Subject: Robot arm for hire to sheet-metal shops

We hire out handling machines to sheet-metal shops and want a robot to go with them: a floor-standing six-axis robot arm with a suction gripper, which lifts sheets from a table and lays them in a machine. We would take 300 a year.

It must carry 60 kg at the tool flange, gripper included, since some hirers fit their own tools. Our own sheets start at 900 mm square and weigh up to 8 kg; allow for 5 m/s² sideways. Tables and stacks are 700 to 1,200 mm high, and the middle of a sheet may lie 1,650 mm from the robot's centre. A quarter turn with full load should take 1.5 s at most. A taught place should repeat within 1 mm.

Hirers' people are often new to robots. If one of the three main axes runs past its end at full speed, we want to change a cheap spare on site, not a main part. A trapped person must be freed with the drives off. Units may stand in store for two years without power and must still know their position afterwards.

The shops are oily and dusty, so IP54. The robot plugs into our own cabinet (400 V drives, 24 V) and takes 6 bar air through an 8 mm hose. The tool flange is ISO 9409-1-100-6-M8. It has to be anchored inside a 1.2 m square of floor, and our fork trucks lift 1,600 kg, without the cabinet.

We aim at a making cost of €28,000 without the cabinet. We know your works: a machine builder with its own foundry, no means of grinding gear teeth, and a mill too small for the longest pieces, which must go on a router that takes only light cuts.

**Design reasoning**

## What the arm has to hold

I work with these link masses, as estimates: forearm and wrist 97 kg, upper arm with three motors 122 kg, load 60 kg.

- **Swing.** At full stretch the inertia is 60 × 1.95² + 97 × 1.8² + 122 × 1.1² + about 150 for the rest, or 840 kg m².
- **Tilt.** With the lower arm, rod and shoulder, these masses overhang axis 1 by about 5.3 kN m. On the slewing ring's 297 mm roller circle that is 4 × 5.3 / 0.297 = 71 kN, against 281 kN static.
- **Height.** With the cups looking down, the wrist centre is 527 mm above the sheet, so 1,727 mm above the floor at the highest stack.

## Keeping the elbow's drive off the elbow

| Choice | Alternative | Why it loses |
|---|---|---|
| Elbow driven from the shoulder by crank and rod | Motor and gears at the elbow | Axis 2 would also carry the forearm's moment: about 4,200 N m instead of 2,950 |
| Own spur gear trains on axes 1 to 4 | Bought precision reducers | Large bought units work against the €28,000; the works can cut gears |
| Wrist motors behind the elbow | Motors in the wrist | 13.6 kg more at the far end, and their leads twist with axis 4 |
| 400 mm riser | Base straight on the floor | Reach over a 1,200 mm stack falls from 1,830 to 1,610 mm |

Lower arm and rod are 890 mm long, and the wrist centre is 880 mm along the forearm and 150 mm above the elbow. The parallelogram must not fold flat, so the arms stay within -60° and +65° of square. That makes the longest shoulder-to-wrist line 1,755 mm.

## Torque, axis by axis

The wrist figures assume a 60 kg load centred 200 mm beyond the flange, and for axis 6 160 mm off its axis.

| Axis | Needs, N m | Motor × ratio × efficiency | Peak |
|---|---|---|---|
| 1 | acceleration only | 15 × 120 × 0.93 = 1,670 | 5,000 |
| 2 | 1,980 at worst, after the spring | 15 × 150 × 0.93 = 2,090 | 6,250 |
| 3 | 1,400, wrist straight | 2,090 | 4,000, limited in the drive from 6,250 |
| 4 | 220 | 4.8 × 80.1 × 0.93 = 360 | 1,000 |
| 5 | 220 | 4.8 × 74 × 0.7, taken as 240 | 670 |
| 6 | 94 | 99, the reducer's rating | 280 |

With the lower arm level, gravity asks 279 kg × 9.81 × 0.89 = 2,440 N m plus about 500 for arm and rod. That is above axis 2's continuous torque. A cylinder with three nested coil springs pulls on a pin 77 mm from the axis and takes back 13.7 kN × 0.077 m = 1,050 N m. The tightest place is at a lean of about 75°, where some 1,980 N m remain: 5% under the continuous torque.

## The rod

At the motor's full peak, with the arms 65° from square, the rod would carry 6,250 / (0.23 × cos 65°) = 64 kN. A straight rod would pass the arm's flank with about 9 mm to spare. I bow it behind the arm, which leaves open room there but costs bending: 64 kN × 356 mm on a 66 × 103 mm section, with the direct pull, gives 205 MPa for a plain rectangle. Rounded edges and curvature raise that to an estimated 230 MPa, and 265 at the corners, still to be tested, against a yield of 320 for ductile iron. That is too close for a part that holds up the arm, so axis 3's drive is limited to 4,000 N m, which brings 170 MPa. Whether the cast corners bear that at every move for years is a fatigue sum still to be done. Without that limit the 40 mm pins see 64 kN × 14 mm / 6,283 mm³ = 143 MPa. An overrun onto the crank's stops may load rod and pins more than the drive does; that is still to be worked out.

## Gears that nobody can grind

Hardening makes a gear grow and run out, so each is hobbed thin enough never to bind. Axis 1's last mesh then has 0.24 mm of play on a 162 mm radius, or 2.9 mm at full reach as cut. I expect hardening to close about half of the train's play. The slewing ring can also shift 0.2 mm in its pocket to close the mesh. Taught places are approached from one side.

## Wrist and gripper

Motors 5 and 6 drive a tube and a rod nested in the forearm, then mitre gears. A toothed belt reaches the 80:1 strain wave unit on axis 5; spur gears and another mitre pair reach the 50:1 unit behind the flange. Only these two reducers are bought, because spur trains of that ratio would not fit the wrist.

Eight 80 mm cups stand on a 730 mm circle, inside the smallest sheet. I count 200 N each, about half of what the full lip area would give at 85 kPa, or 1,600 N. A dry sheet needs 8 × (9.81 + 5 / 0.5) × 2 = 317 N, with friction 0.5 and a factor of two, and 40 mm cups would hold it with 400 N. On oily sheet, with friction 0.1, it is 8 × (9.81 + 5 / 0.1) × 2 = 957 N, so I take the larger cups, for more air.

## Running past the end

Soft steel pins, met through polyurethane sleeves or a pad, stop axes 1 to 3. They are meant to bend before the castings break, and are renewed. Axis 1's 36 mm pin bends at 63 kN, 52 mm from its root; through 30° it takes 1.7 kJ. Axis 1's drive is limited to 90°/s, where full load at full stretch brings 840 × 1.57² / 2 = 1,035 J, or about 1,140 J with the wrist straight; at the motor's 150°/s it would be 2.9 kJ. A drive that pushed on over the pin's 30 mm of travel, 224 mm from the axis, would add 5,000 × 30 / 224 = 670 J, so the drives trip as soon as an axis lags. Six screws free its holder with the robot whole.

## Materials and processes

| Pieces | Material | Process |
|---|---|---|
| Base, oil pan, stand, gear cover | cast iron | sand cast, machined |
| Gear case, upright, crank, rod, lower arm, elbow plate, wrist bodies | ductile iron | sand cast, machined |
| Upper housing, nose cone, hood, dome, covers, boxes | aluminium A356 | sand cast, machined |
| Gears and pinion shafts, axes 1 to 4 | 16MnCr5 | turned, hobbed, case-hardened |
| Arm shaft, elbow and rod pins, wrist spur gears | 42CrMo4 | turned; gears hobbed |
| Forearm, tool flange, cartridges | steel C45 | turned |
| Riser | steel S235 | laser-cut plate and pipe, welded |
| Gripper frame | aluminium 6061-T6 | cut and welded |

At 300 a year sand patterns pay and metal dies do not. Castings get 1.5° of draft in general and 3 mm of stock on machined faces. Ductile iron goes where the stops of axes 2 and 3, the rod or the wrist's loads stress the piece; the upper arm's housings and covers are aluminium, as mass there costs torque.

## Leads, memory and release

Nine leads and the air hose climb a standpipe through axis 1's oil bath. Six leads, for axes 4 to 6, run through the 40 mm bore of the arm shaft, up the hollow arm and through the elbow pin. The gripper's hose and lead run outside, in a link chain and two loops.

A 19 Ah cell keeps the turn counts: 19 / 0.00022 A is 86,000 hours. The brakes of axes 1 and 4 to 6 have release buttons on the base, which work only while an enabling button is held too. A heavy tool must be propped before those of axes 4 to 6 are pressed, as it can swing down: 60 kg can pull on axis 5 with 220 N m. Axes 2 and 3 have none, as they could sink when released. Instead, motors 1 to 3 have a rear shaft end with a hexagon socket, under a plug in cap or dome, and a hand ratchet turns them against the closed brakes. Where the upright or the dome stands over motor 1, the ratchet can't get at it, and axis 1 is freed by its button. The ratchet comes with the robot, with an 8 mm bit long enough to pass the link chain. So does a 24 V pack of dry cells, which plugs into the signal connector and feeds the buttons when the cabinet is off. Neither is in the model yet.

## Assembly and service

1. Weld the riser, then tap and ream its top.
2. Build the axis 1 gears into the base, close the pan, bolt it to the riser and add the stand.
3. Build both shoulder trains into the gear case and bolt it to the stand.
4. Fit lower arm, spring cylinder and far upright; align the far bearing's carrier last.
5. Hoist on the upper arm, set its bearings by shim, then fit the rod.
6. Add wrist, gripper and link chain; fill with oil and calibrate.

Oil baths have fill and drain plugs. A gauge pin through two reamed holes zeroes axes 1 to 3.

## Check against the brief

| Target | Verdict |
|---|---|
| 60 kg at the flange | Not shown, even within the load offsets above: axis 2 has only about 5% in hand and axis 5 about 8%, on estimated masses. The links are to be weighed, both sums redone and the continuous loads tested |
| 1,650 mm at 700 to 1,200 mm height | Met: 1,830 mm at the worst height |
| Sheets 900 mm square, 8 kg | Met by calculation, dry or oily: 957 N of the cups' 1,600 at 5 m/s²; their grip is to be tested at 8 m/s² |
| Quarter turn in 1.5 s | Met by calculation. A bolted-on load takes about 1.26 s at peak torque and 90°/s. A sheet on the cups at full reach, held to 5 m/s², would take at least 2.62 × √(1.95 / 5) = 1.64 s, so sheets are run at 8 m/s²: 0.4 s each to speed up and slow down, over 18.5° each, and 53° at 90°/s between, or 2 × 0.4 + 53 / 90 = 1.39 s. On oily sheet that takes 8 × (9.81 + 8 / 0.1) × 2 = 1,437 N of the cups' 1,600 |
| Repeat within 1 mm | To be tested from one side; missed from both, with an estimated 1.7 mm of play, so the controller must end each move from the same side |
| Overrun costs a cheap spare | Met by calculation for axis 1: at most about 1,140 J at 90°/s, against the pin's 1.7 kJ. Missed for axis 2, whose forward stop also costs the far bearing: that must become a roller bearing of the same size, with its seals and the load on it still to be worked out. Not shown for axis 3, whose stops may overload rod and pins |
| Release with drives off | Met by calculation, with the cabinet's 24 V or without, once ratchet and dry cells are on the parts list: the ratchet needs at most about 28 + 1,980 / 150 = 41 N m against brake and weight, and the dry cells feed the buttons of axes 1 and 4 to 6. A heavy tool must be propped before axes 4 to 6 are released |
| Two years in store | Met by calculation; the cell's current is to be measured |
| IP54 | To be tested |
| Cabinet, air and flange connections | Flange met: six M8 on a 100 mm circle. Air met: a union for the 8 mm hose. Cabinet not shown: the connectors carry 400 V and 24 V, but pin layout, data link and the drive limits of axes 1 and 3 are to be agreed with you |
| 1.2 m square | Met: 1,080 mm floor plate, which the base's nose overhangs by under 40 mm and a slack motor lead by about 140, both well above the floor |
| 1,600 kg | Weight met: links add up to about 1,430 kg, though 10% over my own budget of 1,295. The riser has no fork pockets yet: they must be added, and the balance on the forks worked out |
| Longest pieces on the router | Not shown: lower arm and rod are over 1 m long, in ductile iron; the hours in light cuts and the truth of their bores are to be tried |
| €28,000 | Not costed, which must be done before release; served by unground gears cut in-house, sand castings and only two motor sizes |

Two limits remain. With this gripper axis 6 keeps to ±180° to spare the hose. Leaning far back, the forearm's upward range shrinks so that the rod clears the stand.

The model that follows still has a ball bearing on the lower arm's far side. You won't get a robot before that bearing, the rod's fatigue and the load from axis 3's stops are worked out.

design.py (build123d, millimetres) builds the pieces and their assembly, and ends with product, the parts list, where each made piece names the folder of its shop programs. Its other words: bodies: what moves as one, the first standing still; joins: how the copies of a body hold; joints: a tree, each at 0 in the pose drawn; loops: pins that close a linkage; couples: gears, screws, belts and cables; springs: their two ends; cables: drawn only; order: each copy with the way it comes from, and how far; show: about six seconds of the product at work; stands: false if it is held, hung or bolted down; mounted: what a wall, door or bench holds; yearly: how many are made in a year; spec: the ratings, loads, sizes and flows of such a product; drives: what moves each axis; tools: tool points with their payload. Part 1 of 6:

FILE: design.py
"""Six-axis parallelogram robot, 60 kg, on a riser, with a suction gripper for sheet metal."""

import math
from bisect import bisect
from collections import defaultdict, namedtuple
from functools import cache
from itertools import accumulate

from build123d import *


Gear = namedtuple("Gear", "module teeth shift", defaults=(0,))
Shaft = namedtuple("Shaft", "pinion bearing span teeth_from teeth_to body wheel free", defaults=(0,))  # span: between its two bearings; free: beyond its wheel
Wheel = namedtuple("Wheel", "gear face length hub bore key blend")  # key: width, height, length; blend: the radius at its shaft's shoulder
Pinion = namedtuple("Pinion", "gear hub bore start shaft_end teeth_from teeth_to pin pin_at")  # measured from the motor's flange
Motor = namedtuple("Motor", "flange circle screw spigot body length shaft shaft_length pin pin_at")
Unit = namedtuple("Unit", "flange flange_t circle screws screw body depth out_z out_d out_circle out_screws out_screw input_end pin_at")
Mitre = namedtuple("Mitre", "gear face hub back")  # back: from the apex to the end of the hub
Coil = namedtuple("Coil", "wire outer turns")
Clip = namedtuple("Clip", "groove width collar thickness outside")


def polar(radius, angle, centre=(0, 0)):
    return centre[0] + radius * math.cos(math.radians(angle)), centre[1] + radius * math.sin(math.radians(angle))


def ring(circle, count, start=0, centre=(0, 0)):
    """The places on a bolt circle."""
    return [polar(circle / 2, start + 360 * k / count, centre) for k in range(count)]


def centres(a, b):
    return a.module * (a.teeth + b.teeth) / 2


def shrunk(d):
    """A shaft for a warmed hub: the fit alone carries the peak torque, the key places it."""
    return d + min(round(0.0015 * d, 2), 0.1)


def thinning(gear):
    """How thin a gear's teeth are hobbed: room for the quench to grow it, and to draw it out of round."""
    return round(2 * math.tan(math.radians(20)) * (QUENCH_GROWTH * gear.module * gear.teeth / 2 + QUENCH_RUNOUT), 2)


def tip(gear):
    return gear.module * (gear.teeth + 2 + 2 * gear.shift)


# ---------------------------------------------------------------- skeleton
RISER_H = 400
SHOULDER_X, SHOULDER_Z = 200, 680  # axis 2, from axis 1 and the mounting face
LOWER_L, CRANK_L = 890, 230  # the crank lies parallel to the forearm
FORE_UP, FORE_L, FLANGE_L = 150, 880, 140  # elbow to forearm line, to wrist centre, to flange
TURN, LEAN, PITCH = 12, 3, 22
BEND = 90 - PITCH  # axis 5: the flange looks down

# ---------------------------------------------------------------- shop sizes
DRAFT, STOCK, LEAD_IN, CLAMP_SINK = 1.5, 3, 0.8, 15
THREAD_PITCH = {3: 0.5, 4: 0.7, 5: 0.8, 6: 1, 8: 1.25, 10: 1.5, 12: 1.75, 16: 2, 20: 2.5}
CLEARANCE = {3: 3.4, 4: 4.5, 5: 5.5, 6: 6.6, 8: 9, 10: 11, 12: 13.5, 16: 17.5, 20: 22}
HEAD_ROOM = {5: 9.5, 6: 11, 8: 14.5, 10: 17, 12: 20, 16: 26}
HEADS = {3: (5.5, 2.5), 4: (7, 3), 5: (8.5, 4), 6: (10, 5), 8: (13, 6), 10: (16, 8), 12: (18, 10), 16: (24, 14), 20: (30, 17)}  # ISO 4762: head, key
SLIP, TIGHT = 0.03, 0.02  # play of a pin in a reamed seat; interference of a bearing ring or a pinned gear
SHIM = 0.5  # chosen at assembly, 0.2 to 0.8, to set the preload of a pair of taper rollers
PILOT_PLAY = 0.12  # of a spigot in its seat: room to set the backlash
# as cut, 0.23 of backlash at module 4, 0.24 at 3, 0.2 at 2.5 and 0.17 below, which is 6 minutes of arc on axis 1 and about 3 after the quench
QUENCH_GROWTH, QUENCH_RUNOUT, MITRE_BACKLASH = 0.001, 0.07, 0.08
SLEW_SHIFT = 0.2  # the slewing ring can be shifted so far in its pocket, to close axis 1's last mesh at its tightest tooth

# ---------------------------------------------------------------- bought units
TAPERS = {"30202": (15, 35, 11.75), "30204": (20, 47, 15.25), "30205": (25, 52, 16.25), "30206": (30, 62, 17.25), "30207": (35, 72, 18.25), "32014": (70, 110, 25),
          "32914": (70, 100, 20), "32916": (80, 110, 20), "32918": (90, 125, 23), "32920": (100, 140, 25), "32926": (130, 180, 32)}
BALLS = {"3203": (17, 40, 17.5), "6001": (12, 28, 8), "6801": (12, 21, 5), "6906": (30, 47, 9), "6016": (80, 125, 22), "6820": (100, 125, 13), "22208": (40, 80, 28)}
SHAFT_CLIPS = {12: Clip(11.5, 1.1, 1.5, 1, 15.5), 40: Clip(37.5, 1.85, 4, 1.75, 46.5)}  # DIN 471
SHIMS = {12: 18, 15: 21, 20: 28, 25: 35, 30: 42, 35: 45, 70: 90, 90: 110}  # DIN 988: bore, outside
SLEW_BORE, SLEW_OD, SLEW_B, SLEW_ROLLERS, SLEW_INNER, SLEW_OUTER, SLEW_HOLES = 210, 380, 40, 297, 240, 350, 16
BIG_MOTOR = Motor(142, 165, 10, 130, 132, 225, 24, 30, 6, 18)
SMALL_MOTOR = Motor(100, 115, 8, 95, 96, 190, 19, 40, 4, 29)
SPIGOT_L, O_RING, SQUEEZED = 4, 2, 1.6  # an O-ring under each motor's spigot, and the lids' gaskets: 20 % squeeze
MOTOR_FLANGE_T, MOTOR_CAP_SCREWS, SOCKETS, PLUG_L = 14, ring(70, 2), (-18, 18), 40  # sockets: power, signal
REAR_SHAFT, REAR_KEY, CAP_HOLE = 16, 8, 15  # the large motors' rear shaft end, the hexagon in it for a hand ratchet, and the way to it through motor 1's cap
BEND_UNIT = Unit(175, 14, 158, 10, 6, 140, 28, 36, 116, 52, 6, 10, -57, -53)
ROLL_UNIT = Unit(147, 11, 132, 8, 5, 115, 32, 25, 97, 80, 6, 6, -81, -67)
BEND_PILOT, ROLL_PILOT, PILOT_H, BEND_DOWEL, ROLL_DOWEL = 32, 50, 4, polar(45, 0), polar(40, 45)  # on the units' outputs: a boss, a recess, and a dowel hole each
BIG_MITRE, SMALL_MITRE = Mitre(Gear(2.5, 26), 12, 46, 52), Mitre(Gear(1.5, 24), 7, 22, 34)

# ---------------------------------------------------------------- gear trains
# At the drives' peaks each mesh of axes 1 to 3 has at most 1,630 MPa on its flanks and 750 MPa at its roots, and the shafts 225 MPa at their wheel seats;
# at the rated torque 940, 250 and 75.
TURN_GEAR, ARM_GEAR, ROLL_GEAR = Gear(3, 108), Gear(4, 75, -0.3), Gear(1.5, 128, -0.3)
CRANK_TEETH, ARM_TEETH = (2, 57), (60, 115)  # along axis 2
TURN_SLOW_WHEEL = Wheel(Gear(2.5, 100), 28, 48, 60, 40, (12, 8, 40), 1.5)
TURN_FAST_WHEEL = Wheel(Gear(2.5, 84), 20, 30, 38, 22, (6, 6, 20), 1.5)
ARM_SLOW_WHEEL = Wheel(Gear(2, 85, -0.3), 34, 34, 0, 45, (14, 9, 28), 2)
ARM_FAST_WHEEL = Wheel(Gear(1.5, 102, -0.3), 15, 21, 44, 28, (8, 7, 16), 1)
ROLL_WHEEL = Wheel(Gear(1, 169, -0.3), 15, 45, 36, 22, (6, 6, 25), 1)
TURN_SLOW = Shaft(Gear(3, 18), "30206", 122, 5, 54, 46, TURN_SLOW_WHEEL)
TURN_FAST = Shaft(Gear(2.5, 20), "30204", 122, 18, 50, 34, TURN_FAST_WHEEL)
ARM_SLOW = Shaft(Gear(4, 15, 0.3), "30207", 176, 58.5, 118, 52, ARM_SLOW_WHEEL, 23.5)
CRANK_SLOW = ARM_SLOW._replace(teeth_from=1, teeth_to=58.5)
ARM_FAST = Shaft(Gear(2, 17, 0.3), "30205", ARM_SLOW.span, 117, 154.5, 30, ARM_FAST_WHEEL)
ROLL_SHAFT = Shaft(Gear(1.5, 18, 0.3), "30202", 82, 2, 36.5, 21, ROLL_WHEEL)  # 195 MPa at its wheel seat at the peak, 70 at the rated torque
TURN_PINION = Pinion(Gear(2.5, 21), 38, 24, 6, 31, 46, 70, 6, 18)
ARM_PINION = Pinion(Gear(1.5, 17, 0.3), 38, 24, 6, 31, 43.5, 60.5, 6, 18)
ROLL_PINION = Pinion(Gear(1, 15, 0.3), 30, 19, 20, 41, 54.5, 66, 4, 29)
# Axis 5 at 250 degrees a second: motor 3,090 rpm (14 m/s, in oil), mitre gears 2,080 rpm (7 m/s), belt 8 m/s, wave generator 3,330 rpm.
BEND_MOTOR_GEAR, BEND_TUBE_GEAR, SIDE_GEAR = Gear(1.5, 58), Gear(1.5, 86), Gear(1.5, 50)
BELT_PITCH, BELT_W, BELT_TEETH, BELT_BACK, BELT_LAND, BELT_TOOTH = 5, 15, 100, 1.2, 0.57, 2.9  # HTD 500-5M-15; back and land from the pitch line
CROSS_PULLEY, UNIT_PULLEY, PULLEY_HUB, PULLEY_L = 48, 30, 8, 28  # teeth; lengths

# ---------------------------------------------------------------- end stops
# Each stop is a soft steel pin in a polyurethane sleeve, 2 degrees beyond the range. The sleeve takes a slow bump;
# at full speed the pin bends, spares the castings, and is renewed. Those of axes 2 and 3 sit in ductile iron.
STOP_PIN, STOP_DEPTH, STOP_L, FRONT_STOP_L, REAR_STOP_L, DAMPER_D, DAMPER_L = 30, 50, 90, 120, 160, 44, 38
DAMPER_BORE = 29  # as moulded; the sleeve is stretched onto its pin
STOP_WEB = 80  # a web so wide ties each of the crank's stops to the gear case's hub
GAUGE_PIN = 8  # with axis 1, 2 or 3 at zero it drops through two reamed holes; axes 4 to 6 are zeroed by a level on the tool flange

# ---------------------------------------------------------------- riser: z from the floor
FLOOR_PLATE_D, FLOOR_PLATE_T, TOP_PLATE_D, TOP_PLATE_T = 1080, 20, 750, 25
COLUMN_D, COLUMN_T, GUSSET_T, GUSSETS = 560, 8, 12, 6
ANCHORS = ring(980, 6)

# ---------------------------------------------------------------- base: z from the mounting face, x toward the nose
TURN_SLOW_AT = (centres(TURN_GEAR, TURN_SLOW.pinion), 0)
TURN_FAST_AT = (TURN_SLOW_AT[0] + centres(TURN_SLOW_WHEEL.gear, TURN_FAST.pinion), 0)
TURN_MOTOR_AT = (TURN_FAST_AT[0] + centres(TURN_FAST_WHEEL.gear, TURN_PINION.gear), 0)
BASE_OUTLINE = [(0, 0, 305), (470, 0, 108)]  # outlines are the band round circles (x, y, r)
BASE_WALL, DECK_Z, NOSE_Z, PAN_Z, SKIRT_END = 15, 288, 230, 70, 235
DECK_SLOPE = (230, 378)
FEET, FOOT_R, FOOT_H = ring(696, 3, 60), 26, 76
PAN_OPENING, PAN_RIM, PAN_T = [(0, 0, 185), (350, 0, 113)], 30, 16
SLEW_Z, TURN_GEAR_Z, TURN_BEARING_Z, DECK_UNDER = 250, 140, 192, 216
STOP_R, STOP_ANGLE, STOP_SWEEP, TROUGH_W, TROUGH_Z = 224, 55, 166, 53, 247
STOP_AT = polar(STOP_R, STOP_ANGLE)
TURN_PIN, TURN_PIN_ROOT, TURN_PIN_TOP, SLEEVE_SEAT = 36, DECK_Z + 52, 395, STOP_PIN + 0.1
WELL_D, WELL_TOP, HOLDER_D, HOLDER_Z, HOLDER_T, HOLDER_SCREWS = 100, 338, 150, 332, 28, ring(126, 6)
GREASE_R, GREASE_ANGLES = 128, (56.25, 123.75)  # two nipples on the stand's open shelf feed the slewing ring through its inner ring
GREASE_PORTS = [polar(GREASE_R, a) for a in GREASE_ANGLES]
OIL_Z = 200  # the oil covers the fast mesh and half of the upper taper rollers
BASE_DOWELS, TURN_GAUGE, SLEW_DOWELS = [polar(308, a) for a in (60, 300)], (20, 268), ring(SLEW_INNER, 2, 11.25)
PLUG_FACE, PANEL_W, PANEL_H, PANEL_MID = 310, 160, 66, 37  # two sealed boxes on the skirt hold the connectors and the brake buttons
TERMINAL_H, TERMINAL_WALL, TERMINAL_END, BOX_EARTH = 65, 6, 16, (54, PANEL_MID, 17)
POWER_AT, AIR_AT, SIGNAL_AT = ((x, PANEL_MID) for x in (-31, 8, 39))
GLANDS = {40: (46, [*((11, p) for p in ring(16, 3, 180)), *((8, p) for p in ring(23, 3)), (4, (0, 0))]), 32: (36, [(8, p) for p in ring(12, 3, 180)]), 16: (19, [(8, (0, 0))])}  # thread: flats, cables
GLAND_AT, GLAND_L, GLAND_THREAD = {40: (-29, PANEL_MID), 32: (22, PANEL_MID), 16: (0, PANEL_MID)}, 30, 13
POWER_THREAD, SIGNAL_THREAD, EARTH_AT = 40, 28, (-40, 246, PAN_Z - 1)
BUTTON_ANGLE, BUTTON_D, BUTTON_TAG, BUTTONS = 45, 16, 4, [(-40, PANEL_MID + 11.5), *((x, PANEL_MID - 11.5) for x in (-40, -14, 12)), (43, PANEL_MID)]  # brakes 1 and 4 to 6, and the enabling button
CAP_D, CAP_H, CAP_T, CAP_POST = 142, 150, 1.5, 25

# ---------------------------------------------------------------- stand: x forward, y to the robot's left, z from the mounting face
STAND_R, STAND_UNDER, STAND_TOP, SHELF_Z, STAND_STEP, OUTRIGGER_Y = 252, 293, 380, 322, 55, 340
APRON_SCREWS, APRON_DOWELS, APRON_Z = (-120, -50, 50, 120), (-85, 85), 352
UPRIGHT_SCREWS, UPRIGHT_DOWELS, UPRIGHT_Z = range(-68, 83, 30), (-94, 108), 307

# ---------------------------------------------------------------- arm plane: x forward, y up, z to the robot's right; from axis 2
CASE_OUTLINE = [(0, 0, 188), (-160, 75, 130), (-195, -37, 122), (-215, -200, 80), (16, -178, 119)]
COVER_OUTLINE = [(0, 0, 191), (-150, 85, 148), (-200, -37, 128), (-215, -200, 84), (16, -178, 122)]
CASE_BACK, CASE_FLOOR, CASE_RIM, COVER_INSIDE, COVER_FACE = -85, -48, 80, ARM_SLOW.span, 214
CASE_FOOT = STAND_TOP - SHOULDER_Z
ARM_TRAIN, CRANK_TRAIN = 192, 276  # where each train leaves the final gear
CABLE_WAY, GROMMET_D = (-SHOULDER_X, -170), 58
CASE_PLUGS = [(-200, 130), (-242, 56), (30, -250)]  # filler, level and drain, on the open back; axis 2's fast wheel dips 60 deep
NECK_X, NECK_Y, NECK_H, NECK_W, NECK_MID = -412, -180, 236, 160, -5  # the board chamber at the rear
LID_DEPTH, LID_WALL = 88, 5
CELL_D, CELL_L, CELL_UP, CELL_SEAT, CELL_CLIP_T, CELL_SCREWS = 34.2, 61.5, 24, 68, 0.8, [(0, -12), (0, 12)]  # IEC R20 cell, in a clip in the lid
DOME_ROWS = [(0, -292, 147, -218, 213, 3.1), (50, -284, 145, -213, 211, 3), (120, -268, 141, -196, 206, 2.8), (244, -228, 120, -170, 184, 2.6)]
DOME_WALL, DOME_FLANGE, DOME_EDGE, DOME_LEAN, DOME_CABLE = 6, 10, 70, 30, (-22, -84)
DOME_END = COVER_FACE + DOME_ROWS[-1][0]
DOME_LAP = 6  # where the rim stands above the gear cover, a lip inside it laps the cover's face so far
DOME_SCREWS = [(162, 40), (-140, 221), (-264, 160), (-311, -40), (-235, -215), (60, -228)]
VENTS, VENT_FROM, VENT_TO = (78, 32, -14), 255, 375
FILTER_T, FILTER_LAP = 8, 22  # a mat on wire mesh, bonded behind the vents, keeps fingers, dust and spray out
CRANK_NEAR, CRANK_FAR, CRANK_HUB, CRANK_EYE, CRANK_CIRCLE = -90, -128, 88, 48, 107
# At the motor's full 6,250 N m, with the arms 65 degrees from square, the rod would carry 64 kN: 230 MPa in its bow and 265 at the worst corner, in EN-GJS-500-7, which yields at 320.
# The drive's limit of 4,000 N m makes that 170 MPa at the corner, and a stop on the brake there gives 175.
ROD_MID, ROD_T, ROD_EYE, ROD_EDGE = -155, 48, 60, 6
BOW_T, BOW_RAMP = 66, (-180, -235)  # it is solid, and swells where it has left the levers' sweep
ROD_CORNER, ROD_THROAT, ROD_KNEE = 75, 130, 60
ROD_RECESS = [(-160, 705, 7), (-75, 722, 7)]
WASHER_BORE, WASHER_D, WASHER_T = 60.3, 90, 2  # on each pin, between eye and lever, so that the rod can't roll on its spherical bearings
ROD_OUTER = [(-55, -148), (-288, -145), (-408, 319), (-330, 747), (-62, 812)]  # knee, corner, bow, corner, knee
ROD_INNER = [(-40, 708), (-268, 637), (-305, 319), (-233, -29), (-104, -36)]
LEVER_BOSS, LEVER_FACE = 58, -138  # on crank and elbow plate; it stands in a recess of the rod's eye
ROD_SEAT, ROD_SEAT_GRIP, ROD_PIN_HEAD, ROD_PIN_SUNK = 60, 0.05, 68, 3  # each pin is pressed right through its lever, up to its head
EYE_NEAR = LEVER_FACE - WASHER_T
ROD_BEARING_Z = EYE_NEAR - 3.5  # the shoulder of eye and pin
ARM_MID, ARM_NEAR, ARM_FAR, ARM_BOSS, ARM_HUB, ARM_HEAD, ARM_WALL = -255, -184, -326, -132, 115, 108, 11
ARM_ROWS = [(30, -104, 98, 67, 3.5), (150, -100, 84, 66, 3.2), (260, -95, 70, 65, 3), (480, -98, 66, 64, 3), (660, -100, 70, 64, 3), (860, -92, 88, 66, 3.5)]
ARM_SLOT, SLOT_ROUND, SLOT_BLEND = (-288, -222), 14, 8  # between the cheeks; the walls end round, and blend into them
SLOT_OUTLINE = [(-170, 150), (-170, -170), (170, -170), (170, -105), (75, -15), (62, 150), (-56, 150), (-56, 74), (-128, 150)]
ARM_WINDOW, ARM_PAD = (-35, 560), 370
STOP_LAND, STOP_LAND_W = (60, 89, 122, 170, 4), 50  # a flat on the far half of the arm's front meets the front stop squarely
UPRIGHT_T = 32
UPRIGHT_OUTLINE = [(-310, -388), (-70, -388), (-70, -168), (167, -172), (120, 125), (-100, 135), (-214, -55), (-393, 36), (-437, -10), (-310, -215)]
CARRIER_CIRCLE = 165
HUB_TAPER, HUB_D, HUB_GRIP = 0.1, 79, 0.08  # the lower arm is drawn cold onto a 1:10 taper, which then holds 7,700 N m
ARM_DAMPER, REAR_STOP, CRANK_DAMPERS = polar(177, -45.5), (-392, -9), [polar(150, 6), polar(150, 249)]  # axis 2 forward and back, and the crank
ROD_DAMPERS = [(-25, 158), (-34, 647)]  # on the lower arm: the rod's eyes meet them with the arms 67 and -62 degrees from square
ARM_GAUGE, CRANK_GAUGE = (0, -105), 135
BALANCER_ANGLE, BALANCER_FOOT, BALANCER_LEVER, BALANCER_MID = 216, 510, 77, -265
CAN_D, CAN_BORE, CAN_FROM, CAN_TO, EYE_W = 140, 132, 53, 346, 42  # along the balancer from its foot
# Three nested, shot-peened coil springs with ground ends, the middle one wound left: 108 N/mm, 5.2 kN upright and 14.4 kN at the full stroke of 85,
# which takes 1,090 of the 3,000 N m on axis 2. The outer one goes from 245 MPa to 445 at 60 degrees and 680 at 95, and then has 27 mm left before it is solid.
COILS, SPRING_FREE = {"Outer spring": Coil(16, 129, 7.75), "Middle spring": Coil(12, 94, 11), "Inner spring": Coil(8, 67, 15)}, 317
SPRING_FROM, SPRING_TO = CAN_FROM + 20, CAN_TO - 4

# ---------------------------------------------------------------- upper arm: as the arm plane, from the elbow
HOOD_OUTLINE = [(230, 300, 70), (-245, 282, 95), (-252, 85, 88), (-110, -160, 75), (230, -150, 70)]
HOOD_FRONT, HOOD_SIDE, HOOD_EDGE, HOOD_WALL = 148, 152, 70, 7
HOOD_SCREWS = [(-40, 357), (-324, 250), (-290, 30), (-20, -213)]
PLATE_NEAR, PLATE_FAR, ELBOW_BOSS, ELBOW_CIRCLE = -110, CRANK_FAR, -140, 122
PLATE_SCREWS = [(x, y) for x in (85, 140) for y in (-70, 265, 315)] + [(140, 0), (140, 45)]
PLATE_DOWELS = [(112, -35), (112, 290)]
LEVER_AT = (-CRANK_L, 0)
LEVER_RIB = [(*LEVER_AT, CRANK_EYE), (-120, 0, 85)]  # under the hood it makes the plate as thick as the crank
HOOD_SEAT = [(-290, -13), (-232, -103)]  # the hood's rim passes the lever on this milled strip
ELBOW_CABLE, ELBOW_CAP_CIRCLE = (0, -75), 200

# ---------------------------------------------------------------- forearm: z forward from the elbow, y up, x to the robot's left
MOTOR_PLATE_Z, BOX_RIM, BOX_FLOOR, BULKHEAD_Z, NOSE_FROM, NOSE_TO = 34, 54, 136, 150, 172, 480
ROLL_SHAFT_AT = (0, -centres(ROLL_GEAR, ROLL_SHAFT.pinion))
ROLL_MOTOR_AT = (0, ROLL_SHAFT_AT[1] - centres(ROLL_WHEEL.gear, ROLL_PINION.gear))
BEND_MOTOR_AT = (0, centres(BEND_MOTOR_GEAR, BEND_TUBE_GEAR))
BOX_W, BOX_TOP, BOX_BOTTOM = 220, 196, -267
BOX_SCREWS = [(x, y) for x in (-92, 92) for y in (-249, -160, -68, 75, 180)]
NOSE_PROFILE = [(125, 172), (124, 205), (108, 318), (101, 326), (99, 378), (86, 432), (82, 440), (81, 483)]
NOSE_PLUGS = [(90, 352), (162, 340)]  # angle and z
NOSE_CIRCLE, TUBE_CIRCLE, NECK_CIRCLE = 160, 70, 124
NOSE_SPIGOT, GEAR_SPIGOT, SPIGOT_H, TUBE_DOWELS = 140, 52, 6, ring(TUBE_CIRCLE, 2, 22.5)  # they centre the axis 4 gear on its pinion's housing
BOX_PLUGS = [(0, 160), (66, 125), (40, -240)]  # filler, level (read with the forearm 25 degrees down) and drain
TUBE_FROM, TUBE_TO, TUBE_BORE = 166, 652, 44
STEADY_SPAN = 80  # two bearings so far apart in the drive tube hold the rod's overhung mitre gear; the rear one takes its thrust
POST_AT, POST_W, POST_H, POST_Z = (-85, -200), 100, 130, 235  # carries the chain's bracket
BRACKET_T, BRACKET_H, BRACKET_R = 6, 150, 8

# ---------------------------------------------------------------- wrist: as the arm plane, from the wrist centre
CROSS_X, CROSS_R, CROSS_BORE, WRIST_SHAFT = -150, 50, 72, 12
NECK_FACE = TUBE_TO - FORE_L
CHEEK_IN, CHEEK_OUT, LEFT_OUT = 78, 97, 100  # the left cheek holds a seal beside its bearing
RIGHT_CHEEK, LEFT_CHEEK = [(0, 0, 106), (CROSS_X, 0, 85)], [(0, 0, 80), (CROSS_X, 0, 70)]
RIGHT_COVER_H, LEFT_COVER_H, COVER_WALL = 75, 34, 6
KEEPERS, KEEPER_BORE, KEEPER_W, KEEPER_PLAY = (-90, 0, 90), 118, 8, 0.5  # three ribs in the left cover keep the trunnion's bearing in its seat, by its outer ring
BELT_Z, ROLLER_AT, ROLLER_THROW = 150, (-95, 39.3), 3  # the roller's post is eccentric, and is turned to tension the belt
TILT_R, TILT_SIDE, TILT_NOSE, TRUNNION_CIRCLE, CARTRIDGE_CIRCLE = 62, 75, 95, 84, 90
BARREL_PLUG, TILT_PLUG, COVER_PLUG = (CROSS_X, 2 - CROSS_R, 0), (2 - TILT_R, 0, 0), (-40, 55)  # for fluid grease: each is turned up to fill and down to drain
FLANGE_D, FLANGE_CIRCLE, FLANGE_RECESS = 125, 100, 63  # ISO 9409-1-100-6-M8

# ---------------------------------------------------------------- gripper: z along axis 6 from the wrist centre
ADAPTER_D, ADAPTER_TO, MANIFOLD_D, MANIFOLD_TO, GRIPPER_CIRCLE = 155, 198, 150, 243, 130
SPIDER_T, STEMS, STEM_R, FRAME_R, BAR_W, BAR_H, BAR_WALL = 10, 8, 365, 335, 30, 90, 3
CLAMP_W, CLAMP_L, CLAMP_H, CLAMP_Z, CLAMP_SCREWS = 56, 48, 60, 275, 19
STEM_L, CUP_D, CUP_H = 130, 80, 62
MAST_AT, MAST_H, EJECTOR_R, EJECTOR_ANGLE = polar(295, 83), 230, 225, 315
PORT_R, PORT_FLAT = MANIFOLD_D / 2 - 1, 33  # a flat for each fitting's seal: from the axis, and its length

# ---------------------------------------------------------------- the gripper's hose and lead: DIN 3015-3 twin clamps
TWIN_L, TWIN_W, TWIN_H, TWIN_UP, TWIN_LANE = 30, 36, 30, 13.5, 10
BRACKET_TWIN, ADAPTER_TWIN = (POST_Z + BRACKET_T, 5, 200), (ADAPTER_D / 2 - 2.5, 0, 165)
COVER_TWINS = [(x, 0, LEFT_COVER_H + 11) for x in (CROSS_X, 0)]

# ---------------------------------------------------------------- link chain: in the lower arm's plane, from axis 2
CHAIN_PATH = [(0, 0), (85, 75), (121, 180), (107, 318), (62, 458), (8, 595), (-8, 715), (0, 810)]
CHAIN_Z, CHAIN_W, CHAIN_H, CHAIN_LINKS = DOME_END + 0.3, 100, 84, 14

# ---------------------------------------------------------------- board
BOARD_W, BOARD_L, BOARD_T, BOARD_HOLES, STANDOFF_H = 100, 150, 1.6, [(x, y) for x in (-44, 44) for y in (-69, 69)], 20
BOARD_WINDOW = (-20, 20, -29, 1, 6)  # the leads come through it
BOARD_SOCKETS = [(0, -66), *((x, y) for y in (36, 53) for x in (-30, 0, 30)), (0, 69), (12, -42)]  # the trunk, axes 1 to 6, the push buttons, the cell


# ================================================================ shapes that many pieces share
UP, DOWN, FRONT, BACK, LEFT, RIGHT = (0, 0, 1), (0, 0, -1), (1, 0, 0), (-1, 0, 0), (0, 1, 0), (0, -1, 0)  # in a piece's own axes
BASED = (Align.CENTER, Align.CENTER, Align.MIN)
FLIP = Rot(180, 0, 0)
AXIS = [(0, 0)]


def spin(angle):
    return Rot(0, 0, angle)


def band(circles, inset=0):
    """The outline of a band laid anticlockwise round circles (x, y, r). One with a negative r presses on it from outside."""
    pairs = list(zip(circles, [*circles[1:], circles[0]]))
    normals = [math.degrees(math.atan2(b[1] - a[1], b[0] - a[0]) - math.acos((a[2] - b[2]) / math.dist(a[:2], b[:2]))) for a, b in pairs]
    with BuildSketch() as outline:
        with BuildLine():
            for k, (a, b) in enumerate(pairs):
                outside = a[2] < 0
                CenterArc(a[:2], abs(a[2] - inset), normals[k - 1] + 180 * outside, (normals[k] - normals[k - 1]) % 360 - 360 * outside)
                Line(polar(a[2] - inset, normals[k], a), polar(b[2] - inset, normals[k], b))
        make_face()
    return outline.face()


def round_band(circles, inset, count, start=0):
    """Evenly spaced places along such a band."""
    rim = band(circles, inset).outer_wire()
    return [(round(p.X, 1), round(p.Y, 1)) for p in (rim.position_at((start + k) / count) for k in range(count))]


def disc(centre, radius):
    with BuildSketch() as outline:
        with Locations(centre):
            Circle(radius)
    return outline.face()


def oblong(x0, x1, y0, y1, corner):
    with BuildSketch() as outline:
        with Locations(((x0 + x1) / 2, (y0 + y1) / 2)):
            RectangleRounded(x1 - x0, y1 - y0, corner)
    return outline.face()


def slab(outline, z0, z1, edge=0, draft=DRAFT):
    """An outline drawn from z0 to z1 with draft, its far edge rounded."""
    face = Pos(0, 0, z0) * outline
    with BuildPart() as block:
        extrude(face if face.normal_at().Z > 0 else -face, abs(z1 - z0), taper=draft)
        if edge:
            fillet(block.faces().sort_by(Axis.Z)[-1].edges(), edge)
    return block.part if z1 > z0 else block.part.mirror(Plane.XY.offset(z0))


def block(lo, hi):
    return Solid.make_box(*(b - a for a, b in zip(lo, hi)), Plane(lo))


def rod(at, way, d, length):
    return Solid.make_cylinder(d / 2, length, Plane(at, z_dir=way))


def spun(points):
    """A solid of revolution about z through points (r, z)."""
    with BuildPart() as solid:
        with BuildSketch(Plane.XZ):
            Polygon(*points, align=None)
        revolve(axis=Axis.Z)
    return solid.part


def contour(steps, hollow=False):
    """Points (r, z) along steps (z, (d, to z), (d, to z), ...), with a chamfer on each edge. A step (d, to z, d there) is a cone."""
    z, points, sign = steps[0], [], -1 if hollow else 1
    sizes = [(step[0] / 2, (step[2] if len(step) > 2 else step[0]) / 2) for step in steps[1:]]
    for k, ((r0, r1), step) in enumerate(zip(sizes, steps[1:])):
        drops = [sign * (r0 - sizes[k - 1][1]) if k else 9, sign * (r1 - sizes[k + 1][0]) if k + 1 < len(sizes) else 9]
        c0, c1 = (min(0.5 if r0 < 30 else 1, (step[1] - z) / 4) if r0 == r1 > 0 and drop > 1.2 else 0 for drop in drops)
        points += [(r0 - sign * c0, z), (r0, z + c0), (r1, step[1] - c1), (r1 - sign * c1, step[1])]
        z = step[1]
    return [p for k, p in enumerate(points) if not k or p != points[k - 1]]


def section(outside, inside=None, blend=None):
    """Half the section of a turned piece. blend: r and z of an inside corner, and its radius."""
    bore = contour(inside, True) if inside else [(0, outside[0]), (0, outside[-1][1])]
    with BuildSketch(Plane.XZ) as half:
        Polygon(*contour(outside), *bore[::-1], align=None)
        if blend:
            fillet(half.vertices().sort_by_distance(blend[:2])[0], blend[2])
    return half.sketch


def flank(gear, backlash=None):
    """Points (radius, angle from the tooth's middle) up one involute flank, and the root's radius."""
    m, pressure = gear.module, math.radians(20)
    pitch = m * gear.teeth / 2
    base, root = pitch * math.cos(pressure), pitch - (1.25 - gear.shift) * m
    half = (math.pi / 2 + 2 * gear.shift * math.tan(pressure) - (backlash or thinning(gear)) / m) / gear.teeth + math.tan(pressure) - pressure
    low = max(base, root)
    radii = [low + (tip(gear) / 2 - low) * (k / 4) ** 1.5 for k in range(5)]
    return [(r, math.degrees(half - math.tan(a) + a)) for r in radii for a in [math.acos(min(base / r, 1))]], root


def tooth_outline(gear):
    """One tooth of a spur gear, on x; it runs out beyond root and tip."""
    points, root = flank(gear)
    rise, fall = ([Vector(polar(r, way * a)) for r, a in points] for way in (-1, 1))
    edges = [Edge.make_three_point_arc(*arc) for side in (rise, fall) for arc in ([side[::2]] if gear.teeth >= 40 else [side[:3], side[2:]])]
    feet = [polar(root - gear.module / 2, way * points[0][1]) for way in (-1, 1)]
    for corners in ([rise[0], *feet, fall[0]], [rise[-1], (tip(gear) / 2 + gear.module, 0), fall[-1]]):
        edges += Wire.make_polygon(corners, close=False).edges()
    return Face(Wire(edges))


def cut_teeth(blank, gear, z0, z1):
    """Hobs the blank of the piece being built."""
    tooth = blank & Solid.extrude(Pos(0, 0, z0) * tooth_outline(gear), (0, 0, z1 - z0))
    add(rod((0, 0, z0), UP, tip(gear) + 2, z1 - z0) - rod((0, 0, z0), UP, 2 * flank(gear)[1], z1 - z0), mode=Mode.SUBTRACT)
    with PolarLocations(0, gear.teeth):
        add(tooth)


# Flowing links: rows (x, y0, y1, z0, z1, n, mid), n for how full the section is, lofted along x.
def outline_at(x, y0, y1, z0, z1, n, mid, slope):
    y, half, edges = (y0 + y1) / 2, (y1 - y0) / 2, []
    for high in (z1 - mid, z0 - mid):
        lean = min(slope * abs(high), 0.6 * half)
        turns = [k * math.pi / 400 for k in range(401)]
        rise = [abs(math.sin(t)) ** (2 / n) if 0 < k < 400 else 0 for k, t in enumerate(turns)]
        fine = [Vector(x, y + (half - lean * r) * math.copysign(abs(math.cos(t)) ** (2 / n), math.cos(t)), mid + high * r) for t, r in zip(turns, rise)]
        run = [0, *accumulate((b - a).length for a, b in zip(fine, fine[1:]))]
        spots = [(bisect(run, s := run[-1] * k / 12) - 1, s) for k in range(1, 12)]
        points = [fine[0], *(fine[i] + (fine[i + 1] - fine[i]) * ((s - run[i]) / (run[i + 1] - run[i])) for i, s in spots), fine[-1]]
        ways = [Vector(0, -lean, way * high).normalized() * (run[-1] / 12) for way in (1, -1)]
        edges.append(Edge.make_spline(points, ways, parameters=list(range(13)), scale=False))
    return Wire(edges)


def even(rows, count):
    """Rows at even steps, on curves that pass through the given ones and never overshoot them."""
    steps = [math.hypot(b[0] - a[0], max(abs(v - u) for u, v in zip(a[1:5], b[1:5]))) for a, b in zip(rows, rows[1:])]
    rates = [[(v - u) / h for u, v in zip(a, b)] for a, b, h in zip(rows, rows[1:], steps)]
    slopes = [rates[0], *([2 * p * q / (p + q) if p * q > 0 else 0 for p, q in zip(a, b)] for a, b in zip(rates, rates[1:])), rates[-1]]
    out = []
    for i in range(count):
        s, k = i * sum(steps) / (count - 1), 0
        while k < len(steps) - 1 and s > steps[k]:
            s, k = s - steps[k], k + 1
        t, h = s / steps[k], steps[k]
        out.append([(1 + 2 * t) * (1 - t) ** 2 * a + t * (1 - t) ** 2 * h * p + t * t * (3 - 2 * t) * b + t * t * (t - 1) * h * q for a, b, p, q in zip(rows[k], rows[k + 1], slopes[k], slopes[k + 1])])
    return out


def flowing(rows, at, wall=0, edge=0, draft=0, lean=0):
    """The solid through the rows, or with wall the room inside it. With edge its far end is closed, and rounded by that radius from sides that lean so many degrees."""
    rows = [(x, y0 + wall, y1 - wall, z0 + wall, z1 - wall, n, mid) for x, y0, y1, z0, z1, n, mid in rows]
    if edge:
        x, y0, y1, z0, z1, n, mid = rows.pop()
        r = edge - wall
        rows += [(x - edge + r * math.sin(a), y0 + off, y1 - off, z0 + off, z1 - off, n, mid) for a in map(math.radians, range(lean, 91, 15)) for off in [r * (1 - math.cos(a))] if a < 1.5]
        rows.append((x - wall, y0 + r, y1 - r, z0 + r, z1 - r, n, mid))
    return Solid.make_loft([at * outline_at(*row, math.tan(math.radians(draft))) for row in even(rows, 22 if edge else 12)])


# ================================================================ machined features
# Each piece lists them once; way is the side that the tool comes from, and a point lies on the finished face.
Cut = namedtuple("Cut", "kind way points sizes")


def on(points, z):
    return [(x, y, z) for x, y, *_ in points]


def faced(way, lo=(-900, -900, -900), hi=(900, 900, 900), at=None, wall=False):
    """Clears the box from lo to hi, or all of it that stands above the level at. With wall, its side is finished too."""
    lo, hi, k = list(lo), list(hi), [abs(v) for v in way].index(1)
    if at is not None:
        lo[k], hi[k] = sorted((at, at + 20 * way[k]))
    return Cut("wall" if wall else "face", way, [], (lo, hi))


def rimmed(way, circles, z, beyond):
    """One pass of the face mill round a band, so far outside it."""
    return Cut("rim", way, [(x, y, z) for x, y, _ in circles], [r + beyond for *_, r in circles])


def bored(way, points, *steps, core=0, seat=True):
    """Steps (d, depth), out of a cored hole or the solid; depth 0 is a spot face. A seat is H7 and has a lead-in."""
    return Cut("seat" if seat else "pocket", way, points, (core, *steps))


def ringed(way, points, inner, outer):
    """A ring face round a boss or spigot that stays."""
    return Cut("annulus", way, points, (inner, outer))


def coned(way, points, mouth, depth, core):
    """A bore with the hub's taper, and a lead-in."""
    return Cut("cone", way, points, (core, mouth, mouth - HUB_TAPER * depth, depth))


def drilled(way, points, d, depth):
    return Cut("drill", way, points, (d, depth))


def reamed(way, points, d, depth):
    return Cut("ream", way, points, (d, depth))


def tapped(way, points, d, depth, pitch=None):
    return Cut("tap", way, points, (d, depth, pitch or THREAD_PITCH[d]))


def screwed(way, points, screw, depth, sink=0):
    """Clearance holes, with the heads sunk so far."""
    return Cut("screw", way, points, (CLEARANCE[screw], depth, HEAD_ROOM.get(screw), sink))


def slotted(way, ends, width, depth):
    """A slot from end to end; through three points it is an arc."""
    return Cut("slot", way, ends, (width, depth))


def grooved(way, points, bore, d, depth, width):
    return Cut("groove", way, points, (bore, d, depth, width))


def flatted(points, length):
    """Flats down the side of a round piece, from the middle of each one's upper edge."""
    return Cut("flat", UP, points, (length,))


def removed(cut):
    """The metal that a feature takes away."""
    over = 2 * STOCK
    if cut.kind in ("face", "wall"):
        return [block(*cut.sizes)]
    if cut.kind == "flat":
        return [Plane(p, x_dir=(*p[:2], 0), z_dir=UP) * block((0, -30, -cut.sizes[0]), (over, 30, over)) for p in cut.points]
    if cut.kind == "rim":
        swept = band([(x, y, r) for (x, y, _), r in zip(cut.points, cut.sizes)], -25)
        return [Solid.extrude(Pos(0, 0, cut.points[0][2]) * swept, Vector(cut.way) * over)]
    if cut.kind == "slot":
        plane = Plane(cut.points[0], z_dir=cut.way)
        ends = [plane.to_local_coords(Vector(p)) for p in cut.points]
        with BuildSketch(plane.offset(over)) as slot:
            if len(ends) == 2:
                SlotCenterPoint((ends[0] + ends[1]) / 2, ends[1], cut.sizes[0])
            else:
                SlotArc(Edge.make_three_point_arc(*ends), cut.sizes[0])
        return [Solid.extrude(slot.sketch.face(), Vector(cut.way) * -(cut.sizes[1] + over))]
    if cut.kind == "annulus":
        inner, outer = (d / 2 for d in cut.sizes)
        return [Plane(p, z_dir=cut.way) * spun([(inner, 0), (outer, 0), (outer, 2 * over), (inner, 2 * over)]) for p in cut.points]
    point = lambda d, depth: [(d / 2, -depth), (0, -depth - 0.3 * d)]
    if cut.kind in ("seat", "pocket"):
        side, z = [], over
        for d, depth in cut.sizes[1:]:
            lead = cut.kind == "seat" and depth > 0 <= z and not any(p[1] < 0 for p in side)
            side += [(d / 2 + LEAD_IN, 0), (d / 2, -LEAD_IN)] if lead else [(d / 2, z)]
            side.append((d / 2, z := -depth))
        side.append((0, z))
    elif cut.kind == "cone":
        _, mouth, end, depth = cut.sizes
        side = [(mouth / 2 + LEAD_IN, 0), ((mouth - HUB_TAPER * LEAD_IN) / 2, -LEAD_IN), (end / 2, -depth), (0, -depth)]
    elif cut.kind == "groove":
        _, d, depth, width = cut.sizes
        side = [(d / 2, -depth + width), (d / 2, -depth), (0, -depth)]
    elif cut.kind == "tap":
        d, depth, pitch = cut.sizes
        side = [(d / 2, over), (d / 2, -depth), (tap_drill(d, pitch) / 2, -depth), *point(tap_drill(d, pitch), depth + 2.5 * pitch)]
    elif cut.kind == "ream":
        d, depth = cut.sizes
        side = [(d / 2, over), (d / 2, -depth), (ream_drill(d) / 2, -depth), *point(ream_drill(d), depth + 1)]
    elif cut.kind == "screw" and cut.sizes[3]:
        d, depth, head, sink = cut.sizes
        side = [(head / 2, over), (head / 2, -sink), (d / 2, -sink), *point(d, depth)]
    else:
        side = [(cut.sizes[0] / 2, over), *point(*cut.sizes[:2])]
    tool = spun([(0, side[0][1]), *side])
    return [Plane(p, z_dir=cut.way) * tool for p in cut.points]


def tap_drill(d, pitch):
    return round(d - pitch + 0.01, 1) if d - pitch <= 13 else d - pitch


def ream_drill(d):
    return round(d) - (0.2 if d <= 13 else 0.5)


def machine(cuts):
    """Takes the features out of the piece being built."""
    if cuts:
        add([solid for cut in cuts for solid in removed(cut)], mode=Mode.SUBTRACT)


def cut_keyway(bore, key, z0, z1):
    """DIN 6885 keyway in a hub, toward x."""
    add(block((0, -key[0] / 2, z0), (keyway_top(bore, key), key[0] / 2, z1)), mode=Mode.SUBTRACT)


def key_depth(key):
    return {4: 2.5, 5: 3, 6: 3.5, 7: 4, 8: 5, 9: 5.5, 12: 7.5, 14: 9}[key[1]]


def keyway_top(bore, key):
    return bore / 2 - key_depth(key) + key[1] + 0.3


def key_seat(d, key, middle):
    """DIN 6885 key seat in a shaft, toward x."""
    return slotted(FRONT, [(d / 2, 0, middle + way * (key[2] - key[0]) / 2) for way in (-1, 1)], key[0], key_depth(key))


def cross_hole(d, z, pin, hole=drilled):
    return hole(LEFT, [(0, d / 2, z)], pin, d + 1)


# A casting is its outside less its cores; a turned piece is its outside and inside steps. Both have their features.
Casting = namedtuple("Casting", "outside cores cuts clamps", defaults=((),))
Turned = namedtuple("Turned", "outside inside cuts teeth keyway blend", defaults=(None, (), None, None, None))  # teeth: gear, from, to; keyway: bore, key


def finished(casting):
    with BuildPart() as piece:
        add(casting.outside)
        for core in casting.cores:
            add(core, mode=Mode.SUBTRACT)
        machine([*casting.clamps, *casting.cuts])
    return piece.part


def turned(plan):
    with BuildPart() as piece:
        blank = revolve(section(plan.outside, plan.inside, plan.blend), Axis.Z)
        machine(plan.cuts)
        if plan.keyway:
            cut_keyway(*plan.keyway, plan.outside[0], plan.outside[-1][1])
        if plan.teeth:
            cut_teeth(blank, *plan.teeth)
    return piece.part


def cored(centre, d, z0, z1):
    """A round core along z, with a tapered print at each end."""
    return Pos(*centre) * spun([(0, z0 - 32), (d / 2 - 3, z0 - 30), (d / 2, z0 + 1), (d / 2, z1 - 1), (d / 2 - 3, z1 + 30), (0, z1 + 32)])


def printed(room, outline, z, way):
    """The core of a hollow that is open at z, with its print."""
    return room + slab(outline, z - 2 * way, z + 30 * way)


def clamp_holes(points, z0, z1, sunk=(), sink=CLAMP_SINK):
    """For the screws that hold a wide casting on the mill's plate, their heads sunk on the sides that are faced."""
    ends = {UP: on(points, z1), DOWN: on(points, z0)}
    through = [drilled(UP, ends[UP], 9, z1 - z0 + 1)] if z1 - z0 < 80 else [drilled(way, at, 9, (z1 - z0) / 2 + 0.5) for way, at in ends.items()]
    return [*(drilled(way, ends[way], sink, max(STOCK + 6, (z1 - z0) / 2 - 45)) for way in sunk), *through]


# ================================================================ base and stand
PAN_SCREWS = round_band(PAN_OPENING, -PAN_RIM / 2, 14, 0.5)
PAN_DOWELS = round_band(PAN_OPENING, -PAN_RIM / 2, 2, 1 / 7)
CONNECTOR_SCREWS = [(x, z) for x in (-72, 72) for z in (PANEL_MID - 19, PANEL_MID + 19)]
PAN_CLAMPS = [p for k, p in enumerate(round_band(PAN_OPENING, -PAN_RIM / 2 - 2, 14)) if k in (0, 4, 7, 11)]
DRAIN_AT, FILLER_AT, VENT_AT = (410, 55), (410, 105), (5, -277)  # the drain hangs clear of the riser
FLANK = math.degrees(math.acos((BASE_OUTLINE[0][2] - BASE_OUTLINE[1][2]) / BASE_OUTLINE[1][0]))  # the way that the nose's left side looks
LEVEL_WAY, LEVEL_AT = (*polar(1, FLANK), 0), (*polar(170, FLANK - 90, polar(BASE_OUTLINE[0][2] - 4, FLANK)), OIL_Z + 7)  # the oil level plug
AIR_WAYS = [(165, (155, 0, 222), 16), (-50, (TURN_FAST_AT[0] - 20, 0, 207), 32)]  # slope, place, depth: they let the air out of the upper bearings' pockets
PAD = Pos(0, PLUG_FACE, PAN_Z - STOCK) * Rot(-DRAFT, 0, 0) * Plane((0, 0, STOCK - PAN_Z), x_dir=BACK, z_dir=LEFT).location  # the connectors' pad, as cast
BUTTON_PAD = spin(BUTTON_ANGLE) * PAD


def motor_screws(motor, centre):
    return ring(motor.circle, 4, 45, centre)


def motor_seat(motor, way, centre, z, hole, depth, thread):
    """Pilot, shaft opening and blind threads for a motor's flange."""
    return [bored(way, on([centre], z), (motor.spigot, SPIGOT_L + SQUEEZED), (hole, depth)), tapped(way, on(motor_screws(motor, centre), z), motor.screw, thread)]


def plug_seat(way, points, d, depth):
    """Spot face and fine thread for an oil plug."""
    return [bored(way, points, (d + 10, 0), seat=False), tapped(way, points, d, depth, 1.5)]


def stop_seat(way, points, spot=0):
    return bored(way, points, *[(spot, 0)] * bool(spot), (STOP_PIN - TIGHT, STOP_DEPTH))


def taper_seat(way, centre, z, bearing, spot=0):
    """A blind seat for a taper roller bearing, relieved under its cone."""
    _, od, width = TAPERS[bearing]
    return bored(way, on([centre], z), *[(spot, 0)] * bool(spot), (od, width), (od - 7, width + 2))


def deck_slope(drop):
    """All that lies above the base's sloping deck, lowered by drop."""
    with BuildPart() as air:
        with BuildSketch(Plane.XZ):
            Polygon((DECK_SLOPE[0] - 155, 2 * DECK_Z - NOSE_Z - STOCK - drop), (DECK_SLOPE[1], NOSE_Z + STOCK - drop), (700, NOSE_Z + STOCK - drop), (700, 400), (DECK_SLOPE[0] - 155, 400), align=None)
        extrude(amount=400, both=True)
    return air.part

@cache
def base_casting():
    part = PAN_Z - STOCK
    with BuildSketch() as trough:
        SlotArc(Edge.make_three_point_arc(*(polar(STOP_R, STOP_ANGLE + a) for a in (-STOP_SWEEP, 0, STOP_SWEEP))), TROUGH_W)
    with BuildPart() as outside:
        add(slab(band(BASE_OUTLINE), part, DECK_Z))
        add(deck_slope(0), mode=Mode.SUBTRACT)
        fillet([e for e in outside.edges() if e.bounding_box().min.Z > NOSE_Z and (e.geom_type != GeomType.LINE or abs(e.tangent_at().Y) < 0.99)], 12)
        with BuildPart() as skirt:
            add(slab(band(BASE_OUTLINE), part, 2))
            add(slab(band(BASE_OUTLINE, 2 * BASE_WALL - 8), 1, part, draft=2), mode=Mode.SUBTRACT)
            add(slab(oblong(SKIRT_END, 700, -400, 400, 20), 1, part), mode=Mode.SUBTRACT)
        for foot in FEET:
            lug = band([(foot[0] * 0.85, foot[1] * 0.85, FOOT_R), (*foot, FOOT_R)])
            add([slab(lug, part, -STOCK), slab(lug, part, FOOT_H + STOCK)])
        for angle in (0, BUTTON_ANGLE):
            pad = spin(angle) * oblong(-88, 88, 272, PLUG_FACE, 6)
            add([slab(pad, part, 2), slab(pad, part, part + 8)])
            add(slab(spin(angle) * oblong(-60, 60, 255, 330, 5), 1, 63, 5), mode=Mode.SUBTRACT)
        add(slab(trough.face(), DECK_Z + 1, TROUGH_Z, 4), mode=Mode.SUBTRACT)
    with BuildPart() as oil:
        add(slab(band(BASE_OUTLINE, BASE_WALL), PAN_Z + 24, DECK_Z - BASE_WALL))
        add(deck_slope(BASE_WALL + 12), mode=Mode.SUBTRACT)
        add(slab(disc((0, 0), 226), DECK_Z, DECK_UNDER, 8), mode=Mode.SUBTRACT)
        add([slab(disc((0, 0), STOP_R + TROUGH_W / 2 + BASE_WALL), DECK_Z, TROUGH_Z - BASE_WALL - 3, 10), *(slab(disc(p, 16), NOSE_Z, NOSE_Z - 31) for p in motor_screws(BIG_MOTOR, TURN_MOTOR_AT))], mode=Mode.SUBTRACT)
        for centre, radius in ((TURN_SLOW_AT, 46), (TURN_FAST_AT, 38)):
            add(slab(disc(centre, radius), DECK_Z - 20, TURN_BEARING_Z - STOCK), mode=Mode.SUBTRACT)
        add([slab(disc(TURN_SLOW_AT, 24), TURN_BEARING_Z - 5, TURN_BEARING_Z + 30, 6), slab(disc(TURN_FAST_AT, 16), TURN_BEARING_Z - 5, TURN_BEARING_Z + 12, 5)])
        add(slab(band(PAN_OPENING, -1), PAN_Z + 25, 25))
        add(cored((0, 0), 302, DECK_UNDER - 20, DECK_Z))
        add(slab(disc((0, 0), SLEW_OD / 2 - STOCK), SLEW_Z + STOCK, DECK_Z + 30))
    cuts = [rimmed(DOWN, PAN_OPENING, PAN_Z, PAN_RIM / 2),
            bored(DOWN, [(0.925 * x, 0.925 * y, 0) for x, y in FEET], (112, 0), seat=False),
            taper_seat(DOWN, TURN_SLOW_AT, TURN_BEARING_Z, TURN_SLOW.bearing, 96), taper_seat(DOWN, TURN_FAST_AT, TURN_BEARING_Z, TURN_FAST.bearing, 80),
            tapped(DOWN, on(PAN_SCREWS, PAN_Z), 10, 28), reamed(DOWN, on(PAN_DOWELS, PAN_Z), 10, 16),
            bored(DOWN, [EARTH_AT], (34, 0), seat=False), tapped(DOWN, [EARTH_AT], 6, 13),
            bored(UP, on(AXIS, SLEW_Z), (SLEW_OD - 8, 0), (310, SLEW_Z - DECK_UNDER + 1), core=300, seat=False), bored(UP, on(AXIS, DECK_Z), (SLEW_OD + 2 * SLEW_SHIFT, DECK_Z - SLEW_Z), core=SLEW_OD - 8),
            tapped(UP, on(ring(SLEW_OUTER, SLEW_HOLES, 11.25), SLEW_Z), 12, 22), reamed(UP, on([TURN_GAUGE], DECK_Z), GAUGE_PIN, 7), *plug_seat(UP, on([VENT_AT], DECK_Z - 1), 12, 19),
            bored(UP, on([TURN_MOTOR_AT], NOSE_Z), (196, 0), seat=False), *motor_seat(BIG_MOTOR, UP, TURN_MOTOR_AT, NOSE_Z, 62, 30, 19),
            bored(UP, on(FEET, FOOT_H), (40, 0), seat=False), *plug_seat(UP, on([FILLER_AT], NOSE_Z), 16, 29),
            drilled(DOWN, on(FEET, 0), CLEARANCE[20], FOOT_H + 4), reamed(DOWN, on(BASE_DOWELS, 0), 16, 22), tapped(LEVEL_WAY, [LEVEL_AT], 16, BASE_WALL + 2, 1.5),
            *(drilled((x, 0, z), [at], 5, depth) for slope, at, depth in AIR_WAYS for x, z in [polar(1, slope)]),
            *(tapped(tuple(Plane(pad).z_dir), [tuple((pad * Pos(*p)).position) for p in CONNECTOR_SCREWS], 6, 14) for pad in (PAD, BUTTON_PAD))]
    return Casting(outside.part, [oil.part], cuts, clamp_holes(FEET, -STOCK, FOOT_H + STOCK, [UP, DOWN], 20))


@cache
def make_base():
    return finished(base_casting())


@cache
def pan_casting():
    with BuildPart() as outside:
        add(slab(band(PAN_OPENING, -PAN_RIM), PAN_Z + STOCK, PAN_Z - PAN_T - 2))
        for centre, radius in (((0, 0), 52), (TURN_SLOW_AT, 48), (TURN_FAST_AT, 40)):
            add(slab(disc(centre, radius), PAN_Z - PAN_T, PAN_Z - 30, 5))
    cuts = [faced(UP, at=PAN_Z), bored(UP, on(AXIS, PAN_Z), (70, 22)),
            taper_seat(UP, TURN_SLOW_AT, PAN_Z, TURN_SLOW.bearing), taper_seat(UP, TURN_FAST_AT, PAN_Z, TURN_FAST.bearing),
            reamed(UP, on(PAN_DOWELS, PAN_Z), 10, PAN_T + 3),
            bored(DOWN, on(AXIS, PAN_Z - 30), (60, 9), seat=False), screwed(DOWN, on(PAN_SCREWS, PAN_Z - PAN_T - 2), 10, PAN_T + 3, 2),
            *plug_seat(DOWN, on([DRAIN_AT], PAN_Z - PAN_T), 16, PAN_T + 3)]
    return Casting(outside.part, [], cuts, clamp_holes(PAN_CLAMPS, PAN_Z - PAN_T - 2, PAN_Z + STOCK, [UP]))


@cache
def make_oil_pan():
    return finished(pan_casting())


def panel_outline(ends=0, sides=0):
    return oblong(ends - PANEL_W / 2, PANEL_W / 2 - ends, PANEL_MID + sides - PANEL_H / 2, PANEL_MID + PANEL_H / 2 - sides, 6)


def box_casting(glands, studs=()):
    """From its back, along z"""
    rim = TERMINAL_H + STOCK
    with BuildPart() as outside:
        add(slab(panel_outline(-1.5, -1.5), -STOCK, rim, draft=1.1))
        add(slab(panel_outline(TERMINAL_END, TERMINAL_WALL), rim, TERMINAL_WALL, 2, 1.1), mode=Mode.SUBTRACT)
        for x, y, z in studs:
            add(slab(band([(x, y, 8), (x + 10, y, 8)]), TERMINAL_WALL - 1, z))
    cuts = [faced(UP, at=TERMINAL_H), faced(DOWN, at=0), *(bored(DOWN, on([GLAND_AT[d]], 0), (d + 1, TERMINAL_WALL + 1), seat=False) for d in glands),
            screwed(UP, on(CONNECTOR_SCREWS, TERMINAL_H), 6, TERMINAL_H + 1), *(tapped(UP, [at], 6, 11) for at in studs)]
    return Casting(outside.part, [], cuts)


@cache
def terminal_box_casting():
    return box_casting((40, 32), [BOX_EARTH])


@cache
def make_terminal_box():
    return finished(terminal_box_casting())


@cache
def button_box_casting():
    return box_casting((16,))


@cache
def make_button_box():
    return finished(button_box_casting())


BALANCER_AT = polar(BALANCER_FOOT, BALANCER_ANGLE)
EYE_FACE = -BALANCER_MID - EYE_W / 2 - 0.5  # of the bracket that carries the balancer's foot
FOOT_PIN_AT = (BALANCER_AT[0] + SHOULDER_X, EYE_FACE, BALANCER_AT[1] + SHOULDER_Z)
FOOT_W, FOOT_T, FOOT_TOP, FOOT_SEAT = 70, 50, 404, 35
FOOT_MID = (FOOT_PIN_AT[0] - 7, EYE_FACE - FOOT_T / 2)
FOOT_SCREWS = [(FOOT_MID[0] + x, FOOT_MID[1] + y) for x in (-22, 22) for y in (-14, 14)]
FOOT_DOWELS = [(FOOT_MID[0], FOOT_MID[1] + y) for y in (-15, 15)]
STAND_SCREWS = ring(SLEW_INNER, SLEW_HOLES // 2)
STAND_SEAT = SLEW_Z + SLEW_B
STAND_HEADS = STAND_SEAT + 19


def pin_seat(way, at, spot, d, depth, thread):
    """A spot face, and seat and thread for a pivot pin."""
    floor = tuple(p - depth * w for p, w in zip(at, way))
    return [bored(way, [at], *[(spot, 0)] * bool(spot), (d, depth)), tapped(way, [floor], 12, thread)]
